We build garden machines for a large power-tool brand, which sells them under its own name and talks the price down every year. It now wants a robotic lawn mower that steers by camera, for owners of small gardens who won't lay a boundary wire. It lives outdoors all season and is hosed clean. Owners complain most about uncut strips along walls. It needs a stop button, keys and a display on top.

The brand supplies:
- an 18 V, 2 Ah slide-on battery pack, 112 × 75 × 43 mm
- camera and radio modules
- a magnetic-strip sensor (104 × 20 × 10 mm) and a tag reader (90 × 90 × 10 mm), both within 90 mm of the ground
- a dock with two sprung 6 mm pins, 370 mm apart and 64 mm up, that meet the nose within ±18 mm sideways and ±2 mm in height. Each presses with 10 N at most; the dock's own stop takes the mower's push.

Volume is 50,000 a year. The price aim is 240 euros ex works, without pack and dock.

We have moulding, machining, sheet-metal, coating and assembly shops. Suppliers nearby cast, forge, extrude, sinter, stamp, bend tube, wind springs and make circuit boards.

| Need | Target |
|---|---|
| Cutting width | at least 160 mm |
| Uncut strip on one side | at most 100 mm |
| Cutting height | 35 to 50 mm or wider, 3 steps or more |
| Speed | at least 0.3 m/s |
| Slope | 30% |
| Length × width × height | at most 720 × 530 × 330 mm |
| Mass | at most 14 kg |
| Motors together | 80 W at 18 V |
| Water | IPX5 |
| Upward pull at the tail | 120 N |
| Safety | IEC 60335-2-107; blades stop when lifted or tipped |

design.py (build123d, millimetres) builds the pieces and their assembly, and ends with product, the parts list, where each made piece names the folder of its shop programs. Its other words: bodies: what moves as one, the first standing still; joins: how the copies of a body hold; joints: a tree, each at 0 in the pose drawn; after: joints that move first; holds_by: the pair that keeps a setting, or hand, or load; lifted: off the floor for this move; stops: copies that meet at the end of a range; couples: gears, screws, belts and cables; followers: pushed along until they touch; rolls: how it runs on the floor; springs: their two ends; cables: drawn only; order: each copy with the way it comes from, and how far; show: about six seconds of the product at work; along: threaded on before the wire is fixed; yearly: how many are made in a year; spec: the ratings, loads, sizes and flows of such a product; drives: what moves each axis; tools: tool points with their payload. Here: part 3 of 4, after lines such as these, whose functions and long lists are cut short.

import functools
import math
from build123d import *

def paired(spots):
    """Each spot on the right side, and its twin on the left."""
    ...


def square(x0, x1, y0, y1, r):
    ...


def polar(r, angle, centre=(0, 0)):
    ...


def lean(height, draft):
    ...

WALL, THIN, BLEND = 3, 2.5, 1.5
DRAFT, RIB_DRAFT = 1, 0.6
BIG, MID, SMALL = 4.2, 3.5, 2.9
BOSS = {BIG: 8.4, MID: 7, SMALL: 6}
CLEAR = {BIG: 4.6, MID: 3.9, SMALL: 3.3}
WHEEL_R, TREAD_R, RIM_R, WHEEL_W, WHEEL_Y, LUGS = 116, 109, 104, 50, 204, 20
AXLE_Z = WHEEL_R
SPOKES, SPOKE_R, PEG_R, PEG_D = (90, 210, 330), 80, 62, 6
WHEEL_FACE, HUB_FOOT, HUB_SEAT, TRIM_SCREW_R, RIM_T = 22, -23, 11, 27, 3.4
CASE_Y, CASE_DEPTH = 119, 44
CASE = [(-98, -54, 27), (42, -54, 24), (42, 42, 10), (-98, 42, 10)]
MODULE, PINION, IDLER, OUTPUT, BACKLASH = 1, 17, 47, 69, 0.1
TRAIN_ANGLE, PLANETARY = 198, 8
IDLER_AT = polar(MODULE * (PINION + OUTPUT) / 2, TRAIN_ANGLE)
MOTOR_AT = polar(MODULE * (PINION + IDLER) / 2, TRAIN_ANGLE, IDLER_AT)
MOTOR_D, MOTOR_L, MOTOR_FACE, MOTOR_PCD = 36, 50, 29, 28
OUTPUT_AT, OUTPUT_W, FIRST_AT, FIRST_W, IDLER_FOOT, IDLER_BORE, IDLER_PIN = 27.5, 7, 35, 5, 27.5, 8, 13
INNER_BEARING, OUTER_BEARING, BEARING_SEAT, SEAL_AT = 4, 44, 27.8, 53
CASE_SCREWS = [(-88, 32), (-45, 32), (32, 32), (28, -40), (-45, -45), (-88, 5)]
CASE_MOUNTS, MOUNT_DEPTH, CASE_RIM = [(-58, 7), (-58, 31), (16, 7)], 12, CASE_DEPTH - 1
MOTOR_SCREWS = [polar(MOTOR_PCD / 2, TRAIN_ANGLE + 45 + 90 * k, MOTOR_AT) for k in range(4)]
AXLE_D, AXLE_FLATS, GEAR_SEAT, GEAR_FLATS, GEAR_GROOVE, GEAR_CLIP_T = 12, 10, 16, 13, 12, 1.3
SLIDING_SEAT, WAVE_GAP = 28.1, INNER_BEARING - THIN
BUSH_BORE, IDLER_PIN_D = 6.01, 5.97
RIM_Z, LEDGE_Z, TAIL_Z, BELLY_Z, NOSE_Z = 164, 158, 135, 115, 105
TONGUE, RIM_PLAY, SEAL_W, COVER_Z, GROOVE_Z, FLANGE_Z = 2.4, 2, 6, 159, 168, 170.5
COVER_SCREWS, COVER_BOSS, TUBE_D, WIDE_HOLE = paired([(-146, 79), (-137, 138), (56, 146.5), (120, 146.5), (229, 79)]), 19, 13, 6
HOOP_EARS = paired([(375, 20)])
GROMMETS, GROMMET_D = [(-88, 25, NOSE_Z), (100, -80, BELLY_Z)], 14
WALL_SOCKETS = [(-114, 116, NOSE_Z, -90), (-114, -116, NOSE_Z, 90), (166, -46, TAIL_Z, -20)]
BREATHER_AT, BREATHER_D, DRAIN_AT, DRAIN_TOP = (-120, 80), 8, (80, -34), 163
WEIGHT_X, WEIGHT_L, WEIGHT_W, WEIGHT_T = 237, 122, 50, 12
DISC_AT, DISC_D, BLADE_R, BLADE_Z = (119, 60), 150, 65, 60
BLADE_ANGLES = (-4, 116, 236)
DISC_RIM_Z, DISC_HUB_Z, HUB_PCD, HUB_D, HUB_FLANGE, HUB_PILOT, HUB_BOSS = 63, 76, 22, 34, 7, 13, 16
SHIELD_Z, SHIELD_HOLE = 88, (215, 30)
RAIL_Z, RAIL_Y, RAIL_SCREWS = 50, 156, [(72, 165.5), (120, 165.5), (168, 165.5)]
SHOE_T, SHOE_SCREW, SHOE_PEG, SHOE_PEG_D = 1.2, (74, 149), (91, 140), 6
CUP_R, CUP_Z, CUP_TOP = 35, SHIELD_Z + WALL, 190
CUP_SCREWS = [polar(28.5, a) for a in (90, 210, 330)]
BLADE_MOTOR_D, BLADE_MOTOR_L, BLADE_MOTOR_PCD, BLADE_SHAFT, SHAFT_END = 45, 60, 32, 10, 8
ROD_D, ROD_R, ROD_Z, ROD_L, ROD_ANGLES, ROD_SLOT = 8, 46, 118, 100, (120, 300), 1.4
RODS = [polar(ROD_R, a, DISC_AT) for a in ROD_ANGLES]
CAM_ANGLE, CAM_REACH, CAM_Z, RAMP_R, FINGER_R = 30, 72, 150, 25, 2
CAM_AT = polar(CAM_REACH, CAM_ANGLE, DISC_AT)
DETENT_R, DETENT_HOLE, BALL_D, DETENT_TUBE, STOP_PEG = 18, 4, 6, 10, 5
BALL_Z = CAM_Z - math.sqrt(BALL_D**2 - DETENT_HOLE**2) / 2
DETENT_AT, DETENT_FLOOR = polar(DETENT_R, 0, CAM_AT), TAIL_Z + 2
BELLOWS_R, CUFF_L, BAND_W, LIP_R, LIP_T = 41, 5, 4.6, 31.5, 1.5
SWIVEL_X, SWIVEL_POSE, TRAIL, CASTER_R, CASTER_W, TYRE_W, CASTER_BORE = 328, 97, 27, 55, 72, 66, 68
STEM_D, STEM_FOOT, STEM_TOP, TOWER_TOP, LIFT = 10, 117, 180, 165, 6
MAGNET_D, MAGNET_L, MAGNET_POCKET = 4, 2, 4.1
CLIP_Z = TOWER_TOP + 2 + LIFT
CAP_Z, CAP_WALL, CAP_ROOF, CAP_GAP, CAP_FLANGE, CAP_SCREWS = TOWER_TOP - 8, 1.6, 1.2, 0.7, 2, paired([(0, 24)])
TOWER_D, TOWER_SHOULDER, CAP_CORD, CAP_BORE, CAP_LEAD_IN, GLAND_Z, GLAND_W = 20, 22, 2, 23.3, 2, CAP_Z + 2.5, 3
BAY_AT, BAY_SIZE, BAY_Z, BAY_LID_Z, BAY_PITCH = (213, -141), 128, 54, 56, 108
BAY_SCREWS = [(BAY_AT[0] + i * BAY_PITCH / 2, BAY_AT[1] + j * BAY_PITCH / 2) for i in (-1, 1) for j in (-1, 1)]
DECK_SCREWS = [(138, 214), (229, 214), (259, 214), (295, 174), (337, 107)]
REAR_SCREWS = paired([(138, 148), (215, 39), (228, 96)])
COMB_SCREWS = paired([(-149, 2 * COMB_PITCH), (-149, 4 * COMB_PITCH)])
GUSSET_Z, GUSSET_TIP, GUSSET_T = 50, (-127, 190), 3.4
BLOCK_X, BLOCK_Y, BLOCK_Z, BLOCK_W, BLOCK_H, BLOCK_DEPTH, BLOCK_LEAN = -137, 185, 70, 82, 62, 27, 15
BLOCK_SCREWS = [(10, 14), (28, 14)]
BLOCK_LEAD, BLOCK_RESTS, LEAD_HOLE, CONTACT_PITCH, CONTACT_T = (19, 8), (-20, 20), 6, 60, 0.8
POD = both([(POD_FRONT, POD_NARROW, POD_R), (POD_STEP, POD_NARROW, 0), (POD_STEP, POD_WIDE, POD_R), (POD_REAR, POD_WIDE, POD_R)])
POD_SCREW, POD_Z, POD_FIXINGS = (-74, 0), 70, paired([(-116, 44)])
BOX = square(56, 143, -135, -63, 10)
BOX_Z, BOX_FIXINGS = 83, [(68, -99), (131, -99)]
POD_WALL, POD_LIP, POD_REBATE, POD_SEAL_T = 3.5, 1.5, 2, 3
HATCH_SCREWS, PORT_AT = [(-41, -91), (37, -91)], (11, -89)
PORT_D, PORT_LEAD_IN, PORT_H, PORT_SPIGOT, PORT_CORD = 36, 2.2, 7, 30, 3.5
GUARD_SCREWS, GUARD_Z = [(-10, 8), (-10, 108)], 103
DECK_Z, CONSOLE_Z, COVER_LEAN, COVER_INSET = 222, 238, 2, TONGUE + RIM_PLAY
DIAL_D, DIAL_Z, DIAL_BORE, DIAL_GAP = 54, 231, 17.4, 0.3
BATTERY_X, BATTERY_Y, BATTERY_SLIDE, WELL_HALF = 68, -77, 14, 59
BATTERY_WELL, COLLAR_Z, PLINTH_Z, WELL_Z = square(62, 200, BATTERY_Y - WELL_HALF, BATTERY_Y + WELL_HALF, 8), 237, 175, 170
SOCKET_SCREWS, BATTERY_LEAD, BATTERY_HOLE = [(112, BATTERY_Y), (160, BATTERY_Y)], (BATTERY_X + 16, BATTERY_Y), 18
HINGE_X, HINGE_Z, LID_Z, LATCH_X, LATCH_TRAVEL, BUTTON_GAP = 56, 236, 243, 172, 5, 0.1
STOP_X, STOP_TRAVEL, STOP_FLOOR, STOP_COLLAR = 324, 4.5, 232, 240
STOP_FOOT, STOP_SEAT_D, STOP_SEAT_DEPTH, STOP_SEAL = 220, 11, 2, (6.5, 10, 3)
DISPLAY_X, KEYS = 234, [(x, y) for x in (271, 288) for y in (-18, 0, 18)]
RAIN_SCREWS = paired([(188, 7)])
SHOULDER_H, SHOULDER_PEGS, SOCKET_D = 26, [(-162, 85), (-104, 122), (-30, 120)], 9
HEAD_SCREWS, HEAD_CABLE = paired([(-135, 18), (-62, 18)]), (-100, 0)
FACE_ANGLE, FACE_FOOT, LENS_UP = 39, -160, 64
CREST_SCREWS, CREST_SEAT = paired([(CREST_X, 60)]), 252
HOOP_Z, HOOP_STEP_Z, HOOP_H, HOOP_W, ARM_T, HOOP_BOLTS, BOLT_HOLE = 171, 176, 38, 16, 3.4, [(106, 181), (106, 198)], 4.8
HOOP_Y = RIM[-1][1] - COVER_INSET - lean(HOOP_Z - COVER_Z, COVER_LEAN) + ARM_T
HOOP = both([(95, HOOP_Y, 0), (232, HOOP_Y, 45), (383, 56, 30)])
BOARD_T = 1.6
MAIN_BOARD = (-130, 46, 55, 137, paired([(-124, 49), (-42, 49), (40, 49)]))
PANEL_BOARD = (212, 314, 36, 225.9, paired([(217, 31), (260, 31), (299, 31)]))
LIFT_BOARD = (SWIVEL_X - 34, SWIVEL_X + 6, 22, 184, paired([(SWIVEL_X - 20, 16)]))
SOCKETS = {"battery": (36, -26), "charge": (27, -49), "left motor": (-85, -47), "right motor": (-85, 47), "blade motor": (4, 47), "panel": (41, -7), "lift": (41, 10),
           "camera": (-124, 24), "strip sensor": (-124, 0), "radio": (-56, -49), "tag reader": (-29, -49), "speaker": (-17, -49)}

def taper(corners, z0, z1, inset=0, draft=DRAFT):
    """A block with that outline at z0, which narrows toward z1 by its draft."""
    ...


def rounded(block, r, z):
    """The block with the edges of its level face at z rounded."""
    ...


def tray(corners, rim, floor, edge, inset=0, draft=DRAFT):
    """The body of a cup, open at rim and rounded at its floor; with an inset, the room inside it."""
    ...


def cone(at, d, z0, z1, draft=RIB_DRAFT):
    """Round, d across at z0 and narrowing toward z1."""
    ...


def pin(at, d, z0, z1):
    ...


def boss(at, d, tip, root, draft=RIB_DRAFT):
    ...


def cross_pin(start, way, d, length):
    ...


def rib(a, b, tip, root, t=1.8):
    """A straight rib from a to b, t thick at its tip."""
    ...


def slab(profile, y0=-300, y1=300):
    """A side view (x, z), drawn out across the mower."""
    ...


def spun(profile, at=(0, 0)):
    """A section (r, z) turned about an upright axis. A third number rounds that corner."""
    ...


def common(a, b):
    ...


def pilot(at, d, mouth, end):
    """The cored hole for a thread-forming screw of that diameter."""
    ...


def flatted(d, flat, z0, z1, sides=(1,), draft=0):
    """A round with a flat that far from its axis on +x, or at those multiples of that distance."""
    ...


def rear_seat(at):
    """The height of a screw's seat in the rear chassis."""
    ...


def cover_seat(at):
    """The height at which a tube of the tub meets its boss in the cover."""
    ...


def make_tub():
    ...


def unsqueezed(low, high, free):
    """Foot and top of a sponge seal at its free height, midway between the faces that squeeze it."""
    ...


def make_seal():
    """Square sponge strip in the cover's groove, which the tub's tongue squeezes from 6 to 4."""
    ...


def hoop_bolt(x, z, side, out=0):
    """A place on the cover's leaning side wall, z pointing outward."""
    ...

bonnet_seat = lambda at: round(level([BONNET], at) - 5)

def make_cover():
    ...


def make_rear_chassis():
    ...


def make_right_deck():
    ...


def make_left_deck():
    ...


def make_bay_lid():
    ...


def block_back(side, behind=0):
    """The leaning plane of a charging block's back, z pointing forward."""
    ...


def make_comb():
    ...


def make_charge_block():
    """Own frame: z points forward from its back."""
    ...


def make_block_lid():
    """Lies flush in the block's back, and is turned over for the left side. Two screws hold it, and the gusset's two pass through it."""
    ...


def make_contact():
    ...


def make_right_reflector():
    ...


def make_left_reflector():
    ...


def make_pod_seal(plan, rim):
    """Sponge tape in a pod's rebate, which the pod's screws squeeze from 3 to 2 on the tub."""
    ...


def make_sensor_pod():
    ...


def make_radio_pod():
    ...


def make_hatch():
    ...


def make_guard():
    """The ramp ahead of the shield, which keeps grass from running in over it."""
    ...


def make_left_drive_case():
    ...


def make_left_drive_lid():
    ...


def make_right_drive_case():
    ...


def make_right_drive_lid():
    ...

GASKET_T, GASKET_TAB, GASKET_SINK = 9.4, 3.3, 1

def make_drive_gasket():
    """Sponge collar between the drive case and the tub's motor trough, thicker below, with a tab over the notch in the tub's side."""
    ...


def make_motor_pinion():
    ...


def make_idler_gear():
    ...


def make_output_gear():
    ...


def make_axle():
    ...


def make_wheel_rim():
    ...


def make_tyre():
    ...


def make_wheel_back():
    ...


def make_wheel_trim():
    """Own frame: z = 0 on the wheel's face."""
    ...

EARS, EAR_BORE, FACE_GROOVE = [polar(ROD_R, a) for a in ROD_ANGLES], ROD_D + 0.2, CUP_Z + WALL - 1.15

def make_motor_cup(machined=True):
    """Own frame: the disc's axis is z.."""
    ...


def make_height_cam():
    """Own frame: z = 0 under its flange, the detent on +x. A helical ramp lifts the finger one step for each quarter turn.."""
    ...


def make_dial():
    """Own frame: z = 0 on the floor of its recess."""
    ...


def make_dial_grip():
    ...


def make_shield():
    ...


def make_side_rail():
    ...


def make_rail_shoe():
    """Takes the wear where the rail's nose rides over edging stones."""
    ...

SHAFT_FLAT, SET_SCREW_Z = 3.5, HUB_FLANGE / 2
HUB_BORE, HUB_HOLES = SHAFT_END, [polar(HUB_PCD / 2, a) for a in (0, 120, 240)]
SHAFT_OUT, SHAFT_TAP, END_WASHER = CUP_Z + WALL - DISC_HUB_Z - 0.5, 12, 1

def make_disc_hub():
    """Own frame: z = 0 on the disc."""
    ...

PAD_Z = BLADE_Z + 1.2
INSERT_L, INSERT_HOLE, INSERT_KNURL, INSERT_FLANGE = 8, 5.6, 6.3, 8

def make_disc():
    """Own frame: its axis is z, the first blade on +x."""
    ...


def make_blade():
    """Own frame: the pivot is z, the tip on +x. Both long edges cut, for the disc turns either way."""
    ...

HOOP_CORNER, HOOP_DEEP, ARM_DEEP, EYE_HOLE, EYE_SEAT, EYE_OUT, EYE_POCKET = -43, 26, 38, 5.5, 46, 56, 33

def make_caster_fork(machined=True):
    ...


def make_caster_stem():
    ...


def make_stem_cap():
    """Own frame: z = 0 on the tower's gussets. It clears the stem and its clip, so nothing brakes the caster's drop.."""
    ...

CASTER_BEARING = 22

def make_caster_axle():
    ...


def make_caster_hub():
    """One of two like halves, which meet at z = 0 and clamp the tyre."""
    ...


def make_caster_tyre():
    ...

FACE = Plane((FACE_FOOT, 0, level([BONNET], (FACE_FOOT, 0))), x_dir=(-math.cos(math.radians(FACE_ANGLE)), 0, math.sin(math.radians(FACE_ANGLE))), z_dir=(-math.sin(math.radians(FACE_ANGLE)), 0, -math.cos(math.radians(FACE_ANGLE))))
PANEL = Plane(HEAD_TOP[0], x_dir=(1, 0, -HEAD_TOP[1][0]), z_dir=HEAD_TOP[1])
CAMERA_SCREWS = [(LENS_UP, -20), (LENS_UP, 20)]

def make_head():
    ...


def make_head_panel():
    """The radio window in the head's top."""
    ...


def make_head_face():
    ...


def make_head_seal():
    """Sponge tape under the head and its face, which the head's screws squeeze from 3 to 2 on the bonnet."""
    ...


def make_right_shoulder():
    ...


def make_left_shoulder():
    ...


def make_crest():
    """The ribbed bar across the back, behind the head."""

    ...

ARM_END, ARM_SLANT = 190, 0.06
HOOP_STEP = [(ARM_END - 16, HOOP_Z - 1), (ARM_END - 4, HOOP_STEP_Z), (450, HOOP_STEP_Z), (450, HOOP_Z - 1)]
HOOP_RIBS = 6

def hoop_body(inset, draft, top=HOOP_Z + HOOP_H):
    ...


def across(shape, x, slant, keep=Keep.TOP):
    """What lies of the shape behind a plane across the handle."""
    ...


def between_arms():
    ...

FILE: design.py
def make_handle():
    """A channel round the tail, whose two flat arms are bolted to the cover."""
    top = HOOP_Z + HOOP_H
    with BuildPart() as handle:
        add(across(rounded(hoop_body(0, COVER_LEAN), 2.5, top), HOOP[0][0], -ARM_SLANT))
        add([between_arms(), hoop_body(HOOP_W, -DRAFT)], mode=Mode.SUBTRACT)
        add(across(hoop_body(ARM_T, COVER_LEAN, top - WALL) - hoop_body(HOOP_W - THIN, -DRAFT, top - WALL), ARM_END + 1.8, -0.01), mode=Mode.SUBTRACT)
        add([rib((x - 6.8, y), (x + 5.5, y), HOOP_Z, top - 2, BOSS[BIG]) for x, y in HOOP_EARS])
        # Ribs across the channel's slanting sides keep a grip or knock from closing it, and end clear of the fingers
        for side in (1, -1):
            start, end = (Vector(x, side * y) for x, y, _ in HOOP[-2:-4:-1])
            inward = Vector(end.Y - start.Y, start.X - end.X).normalized() * side
            spots = [start + (end - start) * (0.08 + 0.83 * k / (HOOP_RIBS - 1)) for k in range(HOOP_RIBS)]
            add([rib(spot + inward * 2.5, spot + inward * (HOOP_W - 1.5), HOOP_STEP_Z + 8, top - 2) for spot in spots])
        add(slab(HOOP_STEP), mode=Mode.SUBTRACT)
        # The roof runs out along each arm as a gusset
        wall = HOOP_Y - lean(HOOP_H, COVER_LEAN) - ARM_T + 1
        add([taper([(ARM_END - 50, side * wall, 0), (ARM_END + 2, side * wall, 0), (ARM_END + 2, side * (HOOP_Y - HOOP_W + 1), 0), (ARM_END - 50, side * (wall - 1.5), 0)], top, top - WALL) for side in (1, -1)])
        add([pilot(at, BIG, HOOP_STEP_Z, top - WALL) for at in HOOP_EARS] + [cross_pin((x, side * 150, z), (0, side, 0), BOLT_HOLE, 20) for x, z in HOOP_BOLTS for side in (1, -1)], mode=Mode.SUBTRACT)
    return handle.part


LID_SKIRT, HINGE_HOLE, LID_SEAL_T, KERB_H = 224, 3.25, 5, 1.5
LID = [(HINGE_X - 4, BATTERY_WELL[0][1] - 3.5, 0), (BATTERY_WELL[2][0] + 5, BATTERY_WELL[0][1] - 3.5, 10), (BATTERY_WELL[2][0] + 5, BATTERY_WELL[2][1] + 3.5, 10), (HINGE_X - 4, BATTERY_WELL[2][1] + 3.5, 0)]


# The lid's open front leans, for the mould shuts there
LID_FRONT = Plane((HINGE_X - 3.9, 0, HINGE_Z - 3), z_dir=(1, 0, -lean(1, 4)))


def lid_room():
    """The room under the lid, and the relief that lets its cheeks swing."""
    relief = [(20, LID_SKIRT), (HINGE_X + 6, LID_SKIRT), (HINGE_X - 1, HINGE_Z - 4), (HINGE_X - 4.5, HINGE_Z - 1.5), (20, HINGE_Z - 1.5)]
    return [taper([(x - 10 * (x < 100), y, r) for x, y, r in LID], LID_SKIRT, LID_Z - THIN, THIN), slab(relief)]


def make_battery_lid():
    (x0, y0, _), y1, y, roof = BATTERY_WELL[0], BATTERY_WELL[2][1], BATTERY_Y, LID_Z - THIN
    slot = square(LATCH_X - 5 - LATCH_TRAVEL, LATCH_X + 5, y - 3.7, y + 3.7, 0)
    with BuildPart() as lid:
        body = taper(LID, LID_SKIRT, LID_Z)
        add(body.chamfer(2.5, None, [e for e in body.edges() if e.bounding_box().min.Z > LID_Z - 0.01 and e.center().X > HINGE_X]))
        split(bisect_by=LID_FRONT)
        add(lid_room(), mode=Mode.SUBTRACT)
        # A rib holds the roof's front edge down on the seal, and a kerb under the button keeps rain out of its slot
        add([rib((x0 + 6.5, y0 + 9), (x0 + 6.5, y1 - 9), roof - 7, roof + 1), taper(slot, LID_Z - 1, LID_Z + KERB_H, -1.5)])
        # Channel of the latch and its spring
        add([*(rib((LATCH_X - 27, y + side * 4.7), (LATCH_X + 7, y + side * 4.7), 234.2, roof + 1) for side in (1, -1)), rib((LATCH_X - 26, y - 5), (LATCH_X - 26, y + 5), 234.2, roof + 1, 2)])
        add(taper(slot, roof - 0.1, LID_Z + KERB_H + 1, draft=-RIB_DRAFT), mode=Mode.SUBTRACT)
        # Four slanting grooves in the top
        add([rib((120 + i * 28, y + j * 14), (120 + i * 46, y + j * 32), LID_Z - 0.8, LID_Z + 1, 3) for i in (1, -1) for j in (1, -1)], mode=Mode.SUBTRACT)
        add(cross_pin((HINGE_X, y0 - 5, HINGE_Z), (0, 1, 0), HINGE_HOLE, y1 - y0 + 10), mode=Mode.SUBTRACT)
    return lid.part


def make_lid_seal():
    """Soft sponge tape under the lid's roof, which the well's collar squeezes by 30%."""
    levels = unsqueezed(COLLAR_Z, LID_Z - THIN, LID_SEAL_T)
    with BuildPart() as seal:
        add(taper(BATTERY_WELL, *levels, -0.5, 0))
        add(taper(BATTERY_WELL, *levels, 3.5, 0), mode=Mode.SUBTRACT)
    return seal.part


def make_latch_button():
    """Own frame: z = 0 on the lid. It is a cap over the lid's kerb."""
    with BuildPart() as button:
        add(tray(square(-14.5, 14.5, -10, 10, 4), BUTTON_GAP, 4.2, 1.5, draft=5))
        add(taper(square(-12.2, 12.2, -7.5, 7.5, 1.5), BUTTON_GAP, KERB_H + 0.4), mode=Mode.SUBTRACT)
        add(taper(square(-5, 5, -3.5, 3.5, 0.5), 2.2, -9, draft=RIB_DRAFT))
        add(pilot((0, 0), SMALL, -9, 1.5), mode=Mode.SUBTRACT)
    return button.part


BOLT_NOSE, BOLT_TOP, BOLT_UNDER = BATTERY_WELL[1][0] - LATCH_X - 0.6, -9, -13
BOLT = [(-24, BOLT_TOP), (BOLT_NOSE, BOLT_TOP), (BOLT_NOSE - 0.05, BOLT_TOP - 0.6), (BOLT_NOSE - 3.4, BOLT_UNDER), (-23.9, BOLT_UNDER)]


def make_latch_bolt():
    """Own frame as the button's. The nose's underside is a ramp, so the lid clicks shut.."""
    with BuildPart() as bolt:
        add(common(slab(BOLT), taper(square(-30, 35, -7, 7, 0), BOLT_TOP, BOLT_UNDER - 1, draft=RIB_DRAFT)))
        # A ridge behind the button's stem keeps the bolt from turning on its screw
        add(taper(square(5, 7.5, -3.3, 3.3, 0), -10, -7))
        add(pin((0, 0), CLEAR[SMALL], BOLT_UNDER, -8), mode=Mode.SUBTRACT)
    return bolt.part


STOP_STEM, STOP_TIP, STOP_ARM_UNDER = STOP_FOOT - STOP_FLOOR, -14, -15.5
# With the key up, each of two magnets holds a Hall switch closed with 70 mT (it needs 36). Under 15 mT, at 2.1 of the key's travel, the switch opens
STOP_MAGNETS, STOP_MAGNET_Z, STOP_MAGNET_D, STOP_MAGNET_L = paired([(-13, 2.6)]), -8.7, 3, 1


def stop_tip(play=0):
    """The flatted end of the key's stem, which keeps the arm from turning."""
    return flatted(6.6 + 2 * play, 2.6 + play, STOP_TIP, STOP_STEM)


def make_stop_key():
    """Own frame: z = 0 on the floor of its recess."""
    plan = square(-19.3, 19.3, -22.3, 22.3, 6.3)
    with BuildPart() as key:
        add(tray(plan, STOP_TRAVEL, 22, 5, draft=2))
        add(tray(plan, STOP_TRAVEL, 22, 5, 2.2, 2), mode=Mode.SUBTRACT)
        add([boss((0, 0), 6.85, STOP_STEM, 21, 0.55), stop_tip()])
        add(pilot((0, 0), MID, STOP_TIP, 17.5), mode=Mode.SUBTRACT)
    return key.part


def make_stop_arm():
    """Own frame as the key's. It holds the key in its guide, and carries the magnets inside the sealed body.."""
    x, y = STOP_MAGNETS[0]
    with BuildPart() as arm:
        add([taper(square(x - 3.6, 6, -y - 3.6, y + 3.6, 3), STOP_STEM, STOP_ARM_UNDER), taper(square(x - 2.9, x + 2.9, -y - 2.9, y + 2.9, 2.5), STOP_STEM - 1, STOP_MAGNET_Z)])
        add([stop_tip(0.05), pin((0, 0), CLEAR[MID], STOP_ARM_UNDER, STOP_TIP)], mode=Mode.SUBTRACT)
        pockets = [(pin(at, STOP_MAGNET_D + 0.1, STOP_MAGNET_Z - STOP_MAGNET_L, STOP_MAGNET_Z), cone(at, STOP_MAGNET_D, STOP_ARM_UNDER, STOP_MAGNET_Z - 3)) for at in STOP_MAGNETS]
        add([hole for pair in pockets for hole in pair], mode=Mode.SUBTRACT)
    return arm.part


def make_display_window():
    with BuildPart() as window:
        add(taper(square(-20, 20, -26, 26, 4), 0, 1.5))
    return window.part


def make_keypad():
    """Silicone mat that seals the key holes from below."""
    mat, plan = CONSOLE_Z - WALL, square(KEYS[0][0] - 7.5, KEYS[-1][0] + 7.5, -26, 26, 4)
    with BuildPart() as keypad:
        add(taper(plan, mat, mat - 1.2))
        # The board squeezes the rim and its bead by 0.9 against the cover
        foot = PANEL_BOARD[3] + BOARD_T - 0.6
        add([taper(plan, mat - 1, foot) - taper(plan, mat - 1, foot, 1.5, -DRAFT), taper(plan, mat, mat + 0.3, 0.2, 8) - taper(plan, mat, mat + 0.3, 1.4, -8)])
        add([rounded(cone(at, 10, mat - 1, CONSOLE_Z + 1), 0.8, CONSOLE_Z + 1) for at in KEYS] + [cone(at, 4, mat - 1, mat - 2.3) for at in KEYS])
    return keypad.part


def make_board(x0, x1, half, z, holes):
    """A bare board about the middle of its outline."""
    with BuildPart() as board:
        with BuildSketch():
            RectangleRounded(x1 - x0, 2 * half, 2)
            with Locations(*((x - (x0 + x1) / 2, y) for x, y in holes)):
                Circle(1.6, mode=Mode.SUBTRACT)
        extrude(amount=BOARD_T)
    return board.part


def make_main_board():
    return make_board(*MAIN_BOARD)


def make_panel_board():
    return make_board(*PANEL_BOARD)


def make_lift_board():
    return make_board(*LIFT_BOARD)


def make_spring(outer, wire, length):
    with BuildPart() as spring:
        add(pin((0, 0), outer, 0, length) - pin((0, 0), outer - 2 * wire, 0, length))
    return spring.part


# outer diameter, wire, fitted length
DETENT_SPRING, LATCH_SPRING, STOP_SPRING = (5.8, 0.7, round(BALL_Z - 2.05 - DETENT_FLOOR, 2)), (5.6, 0.5, 20), (13.5, 0.8, 19.8)


def make_detent_spring():
    return make_spring(*DETENT_SPRING)


def make_latch_spring():
    return make_spring(*LATCH_SPRING)


def make_stop_spring():
    return make_spring(*STOP_SPRING)


# Bought parts


def make_screw(d, length, head, height, point=0.12, socket=0):
    """A pan or button head screw with a cross recess, or a hexagon socket of that size."""
    r, tip = head / 2, point * d
    with BuildPart() as screw:
        add(spun([(0, -length), (max(d / 2 - tip, 0.1 * d), -length), (d / 2, tip - length), (d / 2, 0), (r, 0), (r, 0.5 * height), (0.88 * r, 0.8 * height), (0.62 * r, height), (0, height)]))
        with BuildSketch(Plane.XY.offset(height)):
            if socket:
                RegularPolygon(socket / 2, 6, major_radius=False)
            else:
                Rectangle(d, 0.22 * d)
                Rectangle(0.22 * d, d)
        extrude(amount=-0.55 * height, mode=Mode.SUBTRACT)
    return screw.part


def make_tapping_screw(d, length):
    return make_screw(d, length, 1.9 * d, 0.83 * d, 0.8)


def make_set_screw():
    with BuildPart() as screw:
        add(spun([(0, -8), (1.25, -8), (2, -7.25), (2, -0.4), (1.6, 0), (0, 0)]))
        with BuildSketch():
            RegularPolygon(1, 6, major_radius=False)
        extrude(amount=-2.5, mode=Mode.SUBTRACT)
    return screw.part


def make_ring(bore, outer, width, z=0, edge=0):
    with BuildPart() as ring:
        add(pin((0, 0), outer, z, z + width) - pin((0, 0), bore, z, z + width))
        if edge:
            chamfer(ring.edges().filter_by(GeomType.CIRCLE), edge)
    return ring.part


def make_rod(d, length, edge):
    with BuildPart() as rod:
        add(spun([(0, 0), (d / 2 - edge, 0), (d / 2, edge), (d / 2, length - edge), (d / 2 - edge, length), (0, length)]))
    return rod.part


def make_lock_nut(d, flats, height, total):
    with BuildPart() as nut:
        with BuildSketch():
            RegularPolygon(flats / 2, 6, major_radius=False)
        extrude(amount=height)
        add(cone((0, 0), 0.94 * flats, height, total, 18))
        Cylinder(d / 2, 3 * total, mode=Mode.SUBTRACT)
    return nut.part


def make_e_clip(groove, outer, t):
    throat, mouth = 0.41 * groove, 0.45 * groove
    with BuildPart() as clip:
        add(pin((0, 0), outer, 0, t) - pin((0, 0), groove, 0, t))
        add(taper([(0, -throat, 0), (outer / 2 + 1, -mouth, 0), (outer / 2 + 1, mouth, 0), (0, throat, 0)], 0, t, draft=0), mode=Mode.SUBTRACT)
    return clip.part


def make_wave_washer():
    """Three waves of 0.3 strip, 2.8 high when free. It is drawn 0.2 into the bearing's outer ring."""
    t, rise = 0.3, WAVE_GAP + 0.2 - 0.3
    lift = lambda a: rise * (1 - math.cos(math.radians(3 * a))) / 2
    section = lambda a: Wire.make_polygon([(*polar(r, a), lift(a) + z) for r, z in ((10.5, 0), (13.5, 0), (13.5, t), (10.5, t))])
    with BuildPart() as washer:
        add([Solid.make_loft([section(a + 15 * k) for k in range(5)], ruled=True) for a in range(0, 360, 60)])
    return washer.part


def make_ball():
    with BuildPart() as ball:
        Sphere(BALL_D / 2)
    return ball.part


def make_o_ring(bore, cord):
    with BuildPart() as ring:
        Torus((bore + cord) / 2, cord / 2)
    return ring.part


def make_motor(d, length, pcd, screw, shaft):
    """A motor's case: its face at z = 0, with a 22 mm pilot and four tapped holes."""
    with BuildPart() as motor:
        add(spun([(shaft / 2 + 0.05, 2), (11, 2), (11, 0), (d / 2, 0), (d / 2, -0.3 * length), (d / 2 - 0.4, -0.3 * length), (d / 2 - 0.4, 2 - length), (d / 2 - 2, -length), (0, -length), (0, 3.9 - length), (shaft / 2 + 0.05, 3.9 - length)]))
        add([pin(polar(pcd / 2, a), screw, 0, -7) for a in range(45, 360, 90)], mode=Mode.SUBTRACT)
    return motor.part


def make_motor_shaft(d, length, end, flat, out, tapped=0):
    """Its flatted end begins 4 beyond the motor's face, and may be tapped M4 so deep."""
    with BuildPart() as shaft:
        add([pin((0, 0), d, 4 - length, 4), flatted(end, flat, 4, out)])
        if tapped:
            add(pin((0, 0), 4, out - tapped, out), mode=Mode.SUBTRACT)
    return shaft.part


def make_blade_insert():
    """z = 0 where the blade screw's shoulder seats. The knurl's teeth, which stand 0.35 into the melted wall, are left off."""
    root, flange = INSERT_HOLE / 2, INSERT_FLANGE / 2
    with BuildPart() as insert:
        add(spun([(2, 0), (root, 0), (root, -INSERT_L), (flange, -INSERT_L), (flange, -INSERT_L - 0.8), (2, -INSERT_L - 0.8)]))
    return insert.part


def make_blade_screw():
    """Shouldered, so that the blade swings; z = 0 where the shoulder seats."""
    with BuildPart() as screw:
        add([Pos(0, 0, 1.25) * make_screw(4, 6.5, 9, 2.4), pin((0, 0), 5, 0, 1.25)])
    return screw.part


def make_bush():
    with BuildPart() as bush:
        add(spun([(5.03, -2), (9, -2), (9, 0), (7, 0), (7, 9.5), (6.5, 10), (5.03, 10)]))
    return bush.part


def make_grommet(hole, cable=0):
    """A lip in its bore grips the cable; the hole squeezes its slit shut. Without a cable, a plug with a thin slit membrane."""
    bore, lip, neck, rim = 2.6, 0.42 * cable, hole / 2 + 0.2, hole / 2 + 1.1
    inside = [(bore, WALL + 1.4), (bore, 2), (lip, 1.8), (lip, 1.2), (bore, 1), (bore, -1.4)] if cable else [(0, WALL + 1.4), (0, WALL + 1), (bore, WALL + 1), (bore, -1.4)]
    with BuildPart() as grommet:
        add(spun([(rim - 0.3, -1.4), (rim, 0), (neck, 0), (neck, WALL), (rim, WALL), (rim - 0.3, WALL + 1.4), *inside]))
    return grommet.part


SOCKET_TOP, SOCKET_FOOT, PLUG_Z, PLUG_REACH = 10, -8, -13, 15


def make_wall_socket():
    """M8 socket, set from inside with an O-ring under its flange; z = 0 on the wall's inner face."""
    with BuildPart() as socket:
        add(spun([(0, SOCKET_TOP), (4.5, SOCKET_TOP), (4.5, 3), (7, 3), (7, 0), (5.9, 0), (5.9, 1.15), (4, 1.15), (4, SOCKET_FOOT), (3, SOCKET_FOOT), (3, 0), (0, 0)]))
    return socket.part


def make_wall_plug():
    """Angled, with its lead on +x; own frame as the socket's."""
    with BuildPart() as plug:
        add([pin((0, 0), 6.04, SOCKET_FOOT, -1), rounded(pin((0, 0), 10, 2 * PLUG_Z - SOCKET_FOOT, SOCKET_FOOT), 1, 2 * PLUG_Z - SOCKET_FOOT), cross_pin((0, 0, PLUG_Z), (1, 0, 0), 7, PLUG_REACH)])
    return plug.part


BELLOWS_L = BELLY_Z - SHIELD_Z - WALL


def make_bellows():
    """Its upper cuff is banded onto the tub's spigot. The lower one has a lip that hooks under the motor cup, where the shield's screws clamp it."""
    folds = [(BELLOWS_R + 9 * (k % 2), CUFF_L + k * (BELLOWS_L - 2 * CUFF_L) / 6) for k in range(1, 6)]
    profile = lambda cuff, fold: [(CUP_R + cuff, LIP_T), (CUP_R + cuff, CUFF_L), *((r + fold, z) for r, z in folds), (BELLOWS_R + cuff, BELLOWS_L - CUFF_L), (BELLOWS_R + cuff, BELLOWS_L)]
    with BuildPart() as bellows:
        add(spun([(CUP_R + THIN, 0), (LIP_R + 0.5, 0), (LIP_R + 0.5, LIP_T), *profile(-0.9, 0), *profile(THIN, THIN)[:0:-1]]))
    return bellows.part


def make_band():
    """Drawn 0.3 into the cuff that it squeezes."""
    r, z = BELLOWS_R + THIN - 0.3, (CUFF_L - BAND_W) / 2
    with BuildPart() as band:
        add([make_ring(2 * r, 2 * r + 0.8, BAND_W, z), taper(square(-r - 2.5, -r - 0.2, -3, 3, 0), z, z + BAND_W, draft=0)])
    return band.part


def make_case_seal():
    with BuildPart() as seal:
        add(taper(CASE, 0, 1.5, draft=0) - taper(CASE, 0, 1.5, THIN, 0))
    return seal.part


def make_block(length, width, height):
    """A potted module, or a plain bar."""
    with BuildPart() as block:
        add(taper(square(-length / 2, length / 2, -width / 2, width / 2, 2), 0, height, draft=0))
    return block.part


def make_camera():
    with BuildPart() as camera:
        add([taper(square(-15, 15, -24, 24, 2), 0, -1.6, draft=0), taper(square(-10, 10, -10, 10, 1), 0, 4, draft=0), spun([(0, 4), (7, 4), (7, 9), (5, 9), (3, 9.8), (0, 10.2)])])
        add([pin((0, y), CLEAR[SMALL], 0, -2) for _, y in CAMERA_SCREWS], mode=Mode.SUBTRACT)
    return camera.part


BATTERY_L, BATTERY_W, BATTERY_H, RAIL_HOOKS = 112, 75, 43, (28, 72)
flat_box = lambda x0, x1, half, z0, z1, r=0: taper(square(x0, x1, -half, half, r), z0, z1, draft=0)


def make_battery_socket():
    """Slide-on socket of the 20 V tool pack: hooks, terminal block and a notch for the pack's catch."""
    with BuildPart() as socket:
        add([flat_box(0, 108, 30, -4, 0, 3), flat_box(0, 18, 16, 0, 6)])
        add([shape for x in RAIL_HOOKS for shape in (flat_box(x, x + 12, 18, 0, 3), flat_box(x, x + 12, 24, 3, 6))])
        add([flat_box(100, 106, 23.2, -0.8, 0), pin((BATTERY_LEAD[0] - BATTERY_X, 0), BATTERY_HOLE + 3, -4, 0), *(pin((x - BATTERY_X, 0), CLEAR[MID], -4, 0) for x, _ in SOCKET_SCREWS)], mode=Mode.SUBTRACT)
    return socket.part


def make_battery():
    with BuildPart() as battery:
        add(rounded(flat_box(0, BATTERY_L, BATTERY_W / 2, 0, BATTERY_H, 8), 5, BATTERY_H))
        add(flat_box(-1, 98, 18.2, 0, 6.2), mode=Mode.SUBTRACT)
        add([shape for x in RAIL_HOOKS for shape in (flat_box(x - BATTERY_SLIDE - 0.5, x + 12.2, 24.2, 2.9, 6.2), flat_box(x - BATTERY_SLIDE - 0.5, x - 1.5, 24.2, 0, 3))], mode=Mode.SUBTRACT)
        add(flat_box(100.2, 105.9, 23, -0.6, 0))
    return battery.part


def down(x, y, z):
    """A screw that points down, its head on z."""
    return Location((x, y, z))


def up(x, y, z):
    return Location((x, y, z), (180, 0, 0))


def drive(side, at=(0, 0), z=0, turn=0, flip=0):
    """A place in the left (-1) or right (1) wheel drive."""
    return Location((0, side * CASE_Y, AXLE_Z), (-90 * side, 0, 0)) * Location((at[0], -side * at[1], z), (0, 0, -side * turn)) * Rot(flip, 0, 0)


SIDES = (-1, 1)
AXLE_TURN = TRAIN_ANGLE % (360 / OUTPUT) - 360 / OUTPUT
wheel = lambda side, z=0: drive(side, z=WHEEL_Y - CASE_Y + z, turn=AXLE_TURN + 90 * (side + 1))
on_block = lambda side: block_back(side).location
on_board = lambda board: Location(((board[0] + board[1]) / 2, 0, board[3]))
cutter, disc_frame = Location((*DISC_AT, 0)), Location((*DISC_AT, 0), (0, 0, BLADE_ANGLES[0]))
PIVOTS = [polar(BLADE_R, a, DISC_AT) for a in BLADE_ANGLES]
BLADE_POSE = (-84, -90, -90)
caster = Location((SWIVEL_X, 0, 0), (0, 0, SWIVEL_POSE))
caster_wheel = caster * Location((TRAIL, 0, CASTER_R), (90, 0, 0))
# Seats of the screws that pass through a sealed wall. Each has a bonded washer there
SEALED = {
    "Drive screw": [down(x, side * (CASE_Y + out), LEDGE_Z + WALL) for side in SIDES for x, out in CASE_MOUNTS],
    "Pod fixing screw": [down(*at, NOSE_Z + WALL) for at in POD_FIXINGS],
    "Radio screw": [down(*at, BELLY_Z + WALL) for at in BOX_FIXINGS],
    "Head screw": [up(*at, bonnet_seat(at)) for at in HEAD_SCREWS],
    "Rain electrode": [down(*at, DECK_Z) for at in RAIN_SCREWS],
    "Handle nut": [hoop_bolt(x, z, side, -WALL) * Rot(180, 0, 0) for side in SIDES for x, z in HOOP_BOLTS],
    "Pod screw": [up(*POD_SCREW, NOSE_Z - WALL)],
}
on_washer = Pos(0, 0, 0.8)
COVER_SEATS = [up(*at, cover_seat(at) - WALL) for at in COVER_SCREWS]
WALL_SEATS = [Location((x, y, z + WALL), (0, 0, turn)) for x, y, z, turn in WALL_SOCKETS]
stop_frame = Location((STOP_X, 0, STOP_FLOOR))
LATCH_AT, CONTACT_Z = (LATCH_X, BATTERY_Y, LID_Z), BLOCK_DEPTH - 8 - CONTACT_T

if __name__ == "__main__":
    big, mid, small = make_tapping_screw(BIG, 13), make_tapping_screw(MID, 13), make_tapping_screw(SMALL, 9.5)
    short_mid = make_tapping_screw(MID, 9.5)
    m3, m4, m4_long = make_screw(3, 6, 5.6, 2.4), make_screw(4, 8, 8, 3.1), make_screw(4, 10, 8, 3.1)
    m4_button, m5_button = make_screw(4, 14, 7.6, 2.2, socket=2.5), make_screw(5, 16, 9.5, 2.75, socket=3)
    gearmotor, gearmotor_shaft = make_motor(MOTOR_D, MOTOR_L, MOTOR_PCD, 3, 6), make_motor_shaft(5.97, MOTOR_L, 5.97, 2.5, 14)
    pinion, idler, output, axle, gasket = make_motor_pinion(), make_idler_gear(), make_output_gear(), make_axle(), make_drive_gasket()
    inner_6001, outer_6001, inner_608, outer_608 = (make_ring(*sizes, edge=0.3) for sizes in ((12, 17.1, 8), (17.7, 28, 8), (8, 12.5, 7), (13.1, 22, 7)))
    shaft_seal, idler_pin, guide_rod, magnet = make_ring(12, 22.25, 5, edge=0.4), make_rod(IDLER_PIN_D, 35, 0.6), make_rod(ROD_D, ROD_L, 0.8), make_rod(MAGNET_D, MAGNET_L, 0.2)
    idler_bush, sealing_washer, cover_washer = make_ring(BUSH_BORE, IDLER_BORE + 0.03, 12, edge=0.3), make_ring(BIG, 8, 1), make_ring(BIG, 11, 1)
    gear_clip, wave_washer, stop_magnet = make_e_clip(GEAR_GROOVE, 23, GEAR_CLIP_T), make_wave_washer(), make_rod(STOP_MAGNET_D, STOP_MAGNET_L, 0.15)
    wall_socket, socket_seal, socket_nut, wall_plug = make_wall_socket(), make_o_ring(8, 1.5), make_lock_nut(8, 13, 3.2, 4), make_wall_plug()
    case_seal, shoulder_socket = make_case_seal(), make_ring(PEG_D - 0.5, SOCKET_D + 0.5, 6)
    rim, tyre, back, trim = make_wheel_rim(), make_tyre(), make_wheel_back(), make_wheel_trim()
    washer, wheel_nut, handle_nut = make_ring(8.4, 16, 1.6), make_lock_nut(8, 13, 6.8, 9.2), make_lock_nut(4, 7, 3.2, 5)
    block, contact, grommet, bush, hub = make_charge_block(), make_contact(), make_grommet(GROMMET_D, 3), make_bush(), make_caster_hub()
    block_lid = make_block_lid()
    blade, blade_screw, insert = make_blade(), make_blade_screw(), make_blade_insert()
    assembly = Compound(children=[
        Location() * make_tub(),  # Tub-1
        Location() * make_seal(),  # Perimeter seal-1
        Location() * make_cover(),  # Cover-1
        *[seat * sealing_washer for seats in SEALED.values() for seat in seats],  # Sealing washer
        *[seat * cover_washer for seat in COVER_SEATS],  # Cover washer
        *[seat * on_washer * big for seat in COVER_SEATS],  # Cover screw
        Location((*DRAIN_AT, unsqueezed(DRAIN_TOP, WELL_Z - WALL, SEAL_W)[0])) * make_ring(10, 22, SEAL_W),  # Drain seal-1
        *[Location(at) * grommet for at in GROMMETS],  # Grommet
        Location((*BREATHER_AT, NOSE_Z)) * make_grommet(BREATHER_D),  # Breather-1
        Location((WEIGHT_X, 0, TAIL_Z + WALL)) * make_block(WEIGHT_L, WEIGHT_W, WEIGHT_T),  # Tail weight-1
        *[seat * wall_socket for seat in WALL_SEATS],  # Wall socket
        *[seat * Pos(0, 0, 0.4) * socket_seal for seat in WALL_SEATS],  # Socket seal
        *[seat * up(0, 0, -WALL) * socket_nut for seat in WALL_SEATS],  # Socket nut
        *[seat * wall_plug for seat in WALL_SEATS],  # Wall plug
        Location() * make_rear_chassis(),  # Rear chassis-1
        Location() * make_right_deck(),  # Right deck-1
        Location() * make_left_deck(),  # Left deck-1
        *[up(*at, rear_seat(at)) * big for at in paired(DECK_SCREWS)],  # Deck screw
        *[up(*at, rear_seat(at)) * big for at in REAR_SCREWS],  # Chassis screw
        Location((*BAY_AT, BAY_LID_Z)) * make_bay_lid(),  # Bay lid-1
        *[up(*at, BAY_LID_Z) * short_mid for at in BAY_SCREWS],  # Bay screw
        Location((*BAY_AT, BAY_LID_Z + THIN)) * make_block(90, 90, 10),  # Tag reader-1
        Location() * make_comb(),  # Comb-1
        *[up(*at, NOSE_Z - WALL) * big for at in COMB_SCREWS],  # Comb screw
        *[on_block(side) * block for side in SIDES],  # Charge block
        *[on_block(side) * turn * block_lid for side, turn in zip(SIDES, (Location((0, 0, THIN), (0, 180, 0)), Location()))],  # Block lid
        *[on_block(side) * up(-side * u, v, 0) * short_mid for side in SIDES for u, v in BLOCK_SCREWS],  # Block lid screw
        *[on_block(side) * up(side * u, v, -GUSSET_T) * mid for side in SIDES for u, v in BLOCK_SCREWS],  # Block screw
        *[on_block(side) * Pos(0, 0, CONTACT_Z) * contact for side in SIDES],  # Charge contact
        *[on_block(side) * up(k * CONTACT_PITCH / 2, 0, CONTACT_Z) * make_tapping_screw(SMALL, 6.5) for side in SIDES for k in SIDES],  # Contact screw
        Location() * make_right_reflector(),  # Right reflector-1
        Location() * make_left_reflector(),  # Left reflector-1
        Location() * make_sensor_pod(),  # Sensor pod-1
        Location() * make_pod_seal(POD, NOSE_Z),  # Sensor pod seal-1
        Location((-93, 0, POD_Z + POD_WALL)) * make_block(20, 104, 10),  # Strip sensor-1
        SEALED["Pod screw"][0] * on_washer * mid,  # Pod screw-1
        *[seat * on_washer * big for seat in SEALED["Pod fixing screw"]],  # Pod fixing screw
        Location() * make_radio_pod(),  # Radio pod-1
        Location() * make_pod_seal(BOX, BELLY_Z),  # Radio pod seal-1
        Location((99.5, -102, BOX_Z + POD_WALL)) * make_block(48, 52, 10),  # Radio module-1
        *[seat * on_washer * mid for seat in SEALED["Radio screw"]],  # Radio screw
        Location() * make_hatch(),  # Hatch-1
        Location((*PORT_AT, BELLY_Z + PORT_LEAD_IN + PORT_CORD / 2)) * make_o_ring(PORT_SPIGOT, PORT_CORD),  # Hatch seal-1
        Location((*PORT_AT, BELLY_Z + PORT_H)) * make_rod(28, 6, 1),  # Speaker-1
        *[up(*at, BELLY_Z - THIN) * small for at in HATCH_SCREWS],  # Hatch screw
        Location() * make_guard(),  # Guard-1
        *[up(*at, BELLY_Z - WALL) * mid for at in GUARD_SCREWS],  # Guard screw
        drive(-1) * make_left_drive_case(),  # Left drive case-1
        drive(1) * make_right_drive_case(),  # Right drive case-1
        drive(-1) * make_left_drive_lid(),  # Left drive lid-1
        drive(1) * make_right_drive_lid(),  # Right drive lid-1
        *[drive(side, at, CASE_DEPTH + WALL) * mid for side in SIDES for at in CASE_SCREWS],  # Case screw
        *[seat * on_washer * big for seat in SEALED["Drive screw"]],  # Drive screw
        *[drive(side, MOTOR_AT, GASKET_SINK, 90 * (side + 1)) * gasket for side in SIDES],  # Drive gasket
        drive(-1, z=CASE_RIM) * case_seal,  # Case seal-1
        drive(1, z=CASE_RIM + 1.5, flip=180) * case_seal,  # Case seal-2
        *[drive(side, MOTOR_AT, MOTOR_FACE, TRAIN_ANGLE) * gearmotor for side in SIDES],  # Gearmotor
        *[drive(side, MOTOR_AT, MOTOR_FACE, TRAIN_ANGLE) * gearmotor_shaft for side in SIDES],  # Gearmotor shaft
        *[drive(side, at, MOTOR_FACE + THIN) * m3 for side in SIDES for at in MOTOR_SCREWS],  # Gearmotor screw
        *[drive(side, MOTOR_AT, FIRST_AT - 0.5, TRAIN_ANGLE) * pinion for side in SIDES],  # Motor pinion
        *[drive(side, IDLER_AT, IDLER_FOOT, TRAIN_ANGLE) * idler for side in SIDES],  # Idler gear

        *[drive(side, IDLER_AT, IDLER_FOOT + 0.25) * idler_bush for side in SIDES],  # Idler bush
        *[drive(side, IDLER_AT, IDLER_PIN) * idler_pin for side in SIDES],  # Idler pin
        *[drive(side, z=OUTPUT_AT, turn=AXLE_TURN) * output for side in SIDES],  # Output gear
        *[drive(side, turn=AXLE_TURN) * axle for side in SIDES],  # Axle
        *[drive(side, z=OUTPUT_AT - GEAR_CLIP_T) * gear_clip for side in SIDES],  # Gear clip
        *[drive(side, z=THIN) * wave_washer for side in SIDES],  # Wave washer
        *[drive(side, z=z) * inner_6001 for side in SIDES for z in (INNER_BEARING, OUTER_BEARING)],  # Axle bearing inner ring
        *[drive(side, z=z) * outer_6001 for side in SIDES for z in (INNER_BEARING, OUTER_BEARING)],  # Axle bearing outer ring
        *[drive(side, z=SEAL_AT) * shaft_seal for side in SIDES],  # Shaft seal
        *[wheel(side) * rim for side in SIDES],  # Wheel rim
        *[wheel(side) * tyre for side in SIDES],  # Tyre
        *[wheel(side, -WHEEL_W / 2) * back for side in SIDES],  # Wheel back
        *[wheel(side, HUB_SEAT) * washer for side in SIDES],  # Wheel washer
        *[wheel(side, HUB_SEAT + 1.6) * wheel_nut for side in SIDES],  # Wheel nut
        *[wheel(side, WHEEL_FACE) * trim for side in SIDES],  # Wheel trim
        *[wheel(side, WHEEL_FACE) * down(*polar(TRIM_SCREW_R, SPOKES[0]), 2) * small for side in SIDES],  # Trim screw
        *[Location((*at, ROD_Z)) * guide_rod for at in RODS],  # Guide rod
        cutter * make_motor_cup(),  # Motor cup-1
        cutter * up(0, 0, CUP_Z + WALL) * make_motor(BLADE_MOTOR_D, BLADE_MOTOR_L, BLADE_MOTOR_PCD, 4, BLADE_SHAFT),  # Blade motor-1
        disc_frame * Rot(0, 0, 180) * up(0, 0, CUP_Z + WALL) * make_motor_shaft(BLADE_SHAFT, BLADE_MOTOR_L, SHAFT_END - 0.02, SHAFT_FLAT, SHAFT_OUT, SHAFT_TAP),  # Blade motor shaft-1
        *[cutter * up(*polar(BLADE_MOTOR_PCD / 2, a), CUP_Z) * m4 for a in range(45, 360, 90)],  # Blade motor screw
        cutter * Pos(0, 0, FACE_GROOVE + 0.75) * make_o_ring(39, 1.5),  # Motor seal-1
        cutter * Pos(0, 0, CUP_Z) * make_bellows(),  # Bellows-1
        cutter * Pos(0, 0, BELLY_Z - CUFF_L) * make_band(),  # Bellows band-1
        Location() * make_shield(),  # Shield-1
        *[cutter * up(*at, SHIELD_Z) * big for at in CUP_SCREWS],  # Shield screw
        Location() * make_side_rail(),  # Side rail-1
        *[up(*at, SHIELD_Z - WALL) * mid for at in RAIL_SCREWS],  # Rail screw
        Location((0, 0, RAIL_Z - SHOE_T)) * make_rail_shoe(),  # Rail shoe-1
        up(*SHOE_SCREW, RAIL_Z - SHOE_T) * short_mid,  # Shoe screw-1
        disc_frame * Pos(0, 0, DISC_HUB_Z + WALL) * make_disc_hub(),  # Disc hub-1
        disc_frame * Location((-SHAFT_FLAT - 8, 0, DISC_HUB_Z + WALL + SET_SCREW_Z), (0, -90, 0)) * make_set_screw(),  # Set screw-1
        cutter * up(0, 0, DISC_HUB_Z) * make_ring(4.3, 12, END_WASHER),  # End washer-1
        cutter * up(0, 0, DISC_HUB_Z - END_WASHER) * make_screw(4, 12, 7.6, 2.2, socket=2.5),  # End screw-1
        disc_frame * make_disc(),  # Disc-1
        *[disc_frame * up(*at, DISC_HUB_Z) * m4_long for at in HUB_HOLES],  # Disc screw
        *[up(*at, PAD_Z) * insert for at in PIVOTS],  # Blade insert
        *[Location((*at, BLADE_Z), (0, 0, turn)) * blade for at, turn in zip(PIVOTS, BLADE_POSE)],  # Blade
        *[up(*at, PAD_Z) * blade_screw for at in PIVOTS],  # Blade screw
        Location((*CAM_AT, CAM_Z)) * make_height_cam(),  # Height cam-1
        Location((*DETENT_AT, DETENT_FLOOR)) * make_detent_spring(),  # Detent spring-1
        Location((*DETENT_AT, BALL_Z)) * make_ball(),  # Detent ball-1
        Location((*CAM_AT, DIAL_Z - 5.65)) * make_o_ring(14, 2),  # Dial seal-1
        Location((*CAM_AT, DIAL_Z)) * make_dial(),  # Dial-1
        Location((*CAM_AT, DIAL_Z + 6.5), (0, 0, 45)) * make_dial_grip(),  # Dial grip-1
        down(*CAM_AT, DIAL_Z + 8.5) * mid,  # Dial screw-1
        *[place * bush for place in (down(SWIVEL_X, 0, TAIL_Z), up(SWIVEL_X, 0, TOWER_TOP))],  # Stem bush
        caster * make_caster_fork(),  # Caster fork-1
        caster * make_caster_stem(),  # Caster stem-1
        caster * Pos(0, 0, CLIP_Z) * Rot(0, 0, 80) * make_e_clip(8, 16, 1),  # Stem clip-1
        caster * Pos(0, 0, STEM_TOP - MAGNET_L) * magnet,  # Magnet-1
        Location((SWIVEL_X, 0, CAP_Z)) * make_stem_cap(),  # Stem cap-1
        Location((SWIVEL_X, 0, GLAND_Z + CAP_CORD / 2)) * make_o_ring(TOWER_D, CAP_CORD),  # Stem cap seal-1
        *[down(SWIVEL_X + x, y, CAP_Z + CAP_FLANGE) * small for x, y in CAP_SCREWS],  # Stem cap screw
        caster_wheel * make_caster_axle(),  # Caster axle-1
        *[caster_wheel * Rot(flip, 0, 0) * down(0, 0, EYE_SEAT) * m5_button for flip in (0, 180)],  # Caster screw
        *[caster_wheel * Rot(flip, 0, 0) * Pos(0, 0, CASTER_BEARING) * inner_608 for flip in (0, 180)],  # Caster bearing inner ring
        *[caster_wheel * Rot(flip, 0, 0) * Pos(0, 0, CASTER_BEARING) * outer_608 for flip in (0, 180)],  # Caster bearing outer ring
        *[caster_wheel * Rot(flip, 0, 0) * hub for flip in (0, 180)],  # Caster hub
        caster_wheel * make_caster_tyre(),  # Caster tyre-1
        on_board(MAIN_BOARD) * make_main_board(),  # Main board-1
        *[down(*at, MAIN_BOARD[3] + BOARD_T) * small for at in MAIN_BOARD[4]],  # Main board screw
        on_board(LIFT_BOARD) * make_lift_board(),  # Lift board-1
        *[down(*at, LIFT_BOARD[3] + BOARD_T) * small for at in LIFT_BOARD[4]],  # Lift board screw
        on_board(PANEL_BOARD) * make_panel_board(),  # Panel board-1
        *[up(*at, PANEL_BOARD[3]) * small for at in PANEL_BOARD[4]],  # Panel board screw
        Location((DISPLAY_X, 0, PANEL_BOARD[3] + BOARD_T)) * make_block(38, 50, 6),  # Display-1
        Location((DISPLAY_X, 0, CONSOLE_Z - 1.5)) * make_display_window(),  # Display window-1
        Location() * make_keypad(),  # Keypad-1
        stop_frame * make_stop_key(),  # Stop key-1
        stop_frame * make_stop_spring(),  # Stop spring-1
        stop_frame * make_stop_arm(),  # Stop arm-1
        stop_frame * make_ring(*STOP_SEAL, unsqueezed(STOP_STEM, STOP_STEM + STOP_SEAT_DEPTH, STOP_SEAL[2])[0]),  # Stop seal-1
        *[stop_frame * up(*at, STOP_MAGNET_Z) * stop_magnet for at in STOP_MAGNETS],  # Stop magnet
        stop_frame * up(0, 0, STOP_ARM_UNDER) * short_mid,  # Stop screw-1
        *[seat * on_washer * m4_long for seat in SEALED["Rain electrode"]],  # Rain electrode
        *[up(*at, DECK_Z - WALL) * handle_nut for at in RAIN_SCREWS],  # Electrode nut
        Location((*BATTERY_LEAD, PLINTH_Z - WALL)) * make_grommet(BATTERY_HOLE, 5),  # Battery grommet-1
        Location((BATTERY_X, BATTERY_Y, PLINTH_Z + 4)) * make_battery_socket(),  # Battery socket-1
        *[down(*at, PLINTH_Z + 4) * mid for at in SOCKET_SCREWS],  # Socket screw
        Location((BATTERY_X, BATTERY_Y, PLINTH_Z + 4)) * make_battery(),  # Battery-1
        Location() * make_battery_lid(),  # Battery lid-1
        Location() * make_lid_seal(),  # Lid seal-1
        Location((HINGE_X, BATTERY_Y + WELL_HALF + 3, HINGE_Z), (90, 0, 0)) * make_rod(3, 2 * WELL_HALF + 6, 0.3),  # Hinge pin-1
        Location(LATCH_AT) * make_latch_button(),  # Latch button-1
        Location(LATCH_AT) * make_latch_bolt(),  # Latch bolt-1
        up(LATCH_X, BATTERY_Y, LID_Z + BOLT_UNDER) * make_tapping_screw(SMALL, 13),  # Latch screw-1
        Location((LATCH_X - 25, BATTERY_Y, LID_Z - 5.7), (0, 90, 0)) * make_latch_spring(),  # Latch spring-1
        Location() * make_head(),  # Head-1
        PANEL.location * Pos(0, 0, -1.5) * make_head_panel(),  # Head panel-1
        FACE.location * make_head_face(),  # Head face-1
        Location() * make_head_seal(),  # Head seal-1
        FACE.location * Pos(LENS_UP, 0, -14) * make_camera(),  # Camera-1
        FACE.location * Pos(LENS_UP, 0, -9) * make_o_ring(14, 2.5),  # Lens seal-1
        *[FACE.location * up(*at, -15.6) * small for at in CAMERA_SCREWS],  # Camera screw
        *[seat * on_washer * mid for seat in SEALED["Head screw"]],  # Head screw
        *[Location((*at, bonnet_seat(at) - 5)) * shoulder_socket for at in paired(SHOULDER_PEGS)],  # Shoulder socket
        Location() * make_right_shoulder(),  # Right shoulder-1
        Location() * make_left_shoulder(),  # Left shoulder-1
        Location() * make_crest(),  # Crest-1
        *[up(*at, CREST_SEAT) * mid for at in CREST_SCREWS],  # Crest screw
        Location() * make_handle(),  # Handle-1
        *[hoop_bolt(x, z, side, ARM_T) * m4_button for side in SIDES for x, z in HOOP_BOLTS],  # Handle bolt
        *[seat * on_washer * handle_nut for seat in SEALED["Handle nut"]],  # Handle nut
        *[up(*at, LEDGE_Z - WALL) * make_tapping_screw(BIG, 32) for at in HOOP_EARS],  # Handle screw
    ])


def made(name, material, finish, **more):
    return {name: {"folder": name.lower().replace(" ", "_"), "material": material, "finish": finish, **more}}


def bought(what, *names, **more):
    return {name: {"bought": what, **more} for name in names}


def copies(name, first, last=None):
    """Copies 1 to first of a piece, or first to last."""
    return [f"{name}-{k}" for k in (range(first, last + 1) if last else range(1, first + 1))]


def washers(screw):
    """The sealing washers under those screws."""
    owners = [name for name, seats in SEALED.items() for _ in seats]
    return [f"Sealing washer-{k + 1}" for k, name in enumerate(owners) if name == screw]


def put(names, way=None, travel=40, **more):
    return {"put": [names] if isinstance(names, str) else names, **({"from": list(way), "travel": travel} if way else {}), **more}


def tapped(pcd, d, pitch):
    return [{"male": False, "d": d, "pitch": pitch, "from": [*polar(pcd / 2, a), 0], "to": [*polar(pcd / 2, a), -7]} for a in range(45, 360, 90)]


def bearing(name, k):
    return [f"{name} bearing inner ring-{k}", f"{name} bearing outer ring-{k}"]


def drive_steps(k, side, hand):
    out, inward = (0, side, 0), (0, -side, 0)
    return [
        {"group": f"{hand} axle", "steps": [put(f"Axle-{k}"), put(f"Output gear-{k}", inward), put(f"Gear clip-{k}", AHEAD), put(bearing("Axle", 2 * k - 1), inward)]},
        {"group": f"{hand} idler", "steps": [put(f"Idler gear-{k}"), put(f"Idler bush-{k}", out)]},
        {"group": f"{hand} lid", "steps": [put(f"{hand} drive lid-1"), put(bearing("Axle", 2 * k), inward), put(f"Shaft seal-{k}", out)]},
        {"group": f"{hand} drive", "steps": [
            put(f"{hand} drive case-1"), put(f"Case seal-{k}", out), put(f"Wave washer-{k}", out, 50), put(f"Idler pin-{k}", out, 50), put([f"Gearmotor-{k}", f"Gearmotor shaft-{k}"], inward, 60),
            put(copies("Gearmotor screw", 4 * k - 3, 4 * k), out), put(f"Motor pinion-{k}", out), put(f"@{hand} axle", out, 60), put(f"@{hand} idler", out), put(f"@{hand} lid", out, 80),
            put(copies("Case screw", 6 * k - 5, 6 * k), out), put(f"Drive gasket-{k}", inward)]},
        put(f"@{hand} drive", out, 80), put(washers("Drive screw")[3 * k - 3:3 * k], UP), put(copies("Drive screw", 3 * k - 2, 3 * k), UP)]


def wheel_steps(k, side):
    out = (0, side, 0)
    # The tyre is moulded onto the rim, not slid on
    return [{"group": f"wheel {k}", "steps": [put(f"Wheel rim-{k}"), put(f"Tyre-{k}", out, 60), put(f"Wheel back-{k}", (0, -side, 0))]},
            put(f"@wheel {k}", out, 70), put(f"Wheel washer-{k}", out), put(f"Wheel nut-{k}", out), put(f"Wheel trim-{k}", out), put(f"Trim screw-{k}", out)]


def block_steps(k):
    return [{"group": f"block {k}", "steps": [put(f"Charge block-{k}"), put(f"Charge contact-{k}", BEHIND_BLOCK), put(copies("Contact screw", 2 * k - 1, 2 * k), BEHIND_BLOCK),
                                              put(f"Block lid-{k}", BEHIND_BLOCK), put(copies("Block lid screw", 2 * k - 1, 2 * k), BEHIND_BLOCK)]}]


def lead(d, finish, *spots):
    """A cable through spots (x, y, z), on the frame unless a body's name comes first."""
    spots = [s if isinstance(s[0], str) else ("frame", *s) for s in spots]
    points = [Vector(s[1:]) for s in spots]
    ways = [((points[min(k + 1, len(points) - 1)] - p).normalized() if k < len(points) - 1 else Vector()) + ((p - points[k - 1]).normalized() if k else Vector()) for k, p in enumerate(points)]
    return {"d": d, "finish": finish, "through": [[s[0], list(s[1:]), [round(v, 2) for v in way.normalized()]] for s, way in zip(spots, ways)]}


def beside(offset, *spots):
    return [(x, y + offset, z) for x, y, z in spots]


def plugged(socket, high=24):
    """The last two spots of a cable that comes down into a socket of the main board."""
    top = MAIN_BOARD[3] + BOARD_T
    return (*SOCKETS[socket], top + high), (*SOCKETS[socket], top + 0.2)


def risen(k, below=6, above=12):
    """The spots of a cable that rises through a grommet."""
    x, y, z = GROMMETS[k]
    return (x, y, z - below), (x, y, z + 1.5), (x, y, z + above)


def into_plug(k):
    """The last two spots of a lead that ends in a wall plug."""
    x, y, z, turn = WALL_SOCKETS[k]
    return [(*polar(PLUG_REACH + out, turn, (x, y)), z + WALL + PLUG_Z) for out in (8, 0)]


def off_socket(k, rise):
    """The first two spots of the lead that rises from a wall socket."""
    x, y, z, _ = WALL_SOCKETS[k]
    return [(x, y, z + WALL + SOCKET_TOP + high) for high in (0, rise)]


# From the right contact through the gusset to a loop, whose slack lets the plug go in before the comb is screwed on
CHARGE_LEAD = [*(tuple(round(v, 1) for v in block_back(1).from_local_coords((*BLOCK_LEAD, z))) for z in (CONTACT_Z, 0, -GUSSET_T - 1)), (-124, 160, 85), (-122, 148, 91), (-128, 135, 95), (-133, 116, 96), (-135, 93, 96), (-124.5, 82, 95)]
BEHIND_BLOCK = tuple(-block_back(1).z_dir)
UP, DOWN, AHEAD = (0, 0, 1), (0, 0, -1), (-1, 0, 0)
BLACK, GREY, ORANGE, SILVER, RED = "#1d1e20 plastic", "#3a3c40 plastic", "#f07310 plastic", "#b9bcc0 plastic", "#d0222a plastic"
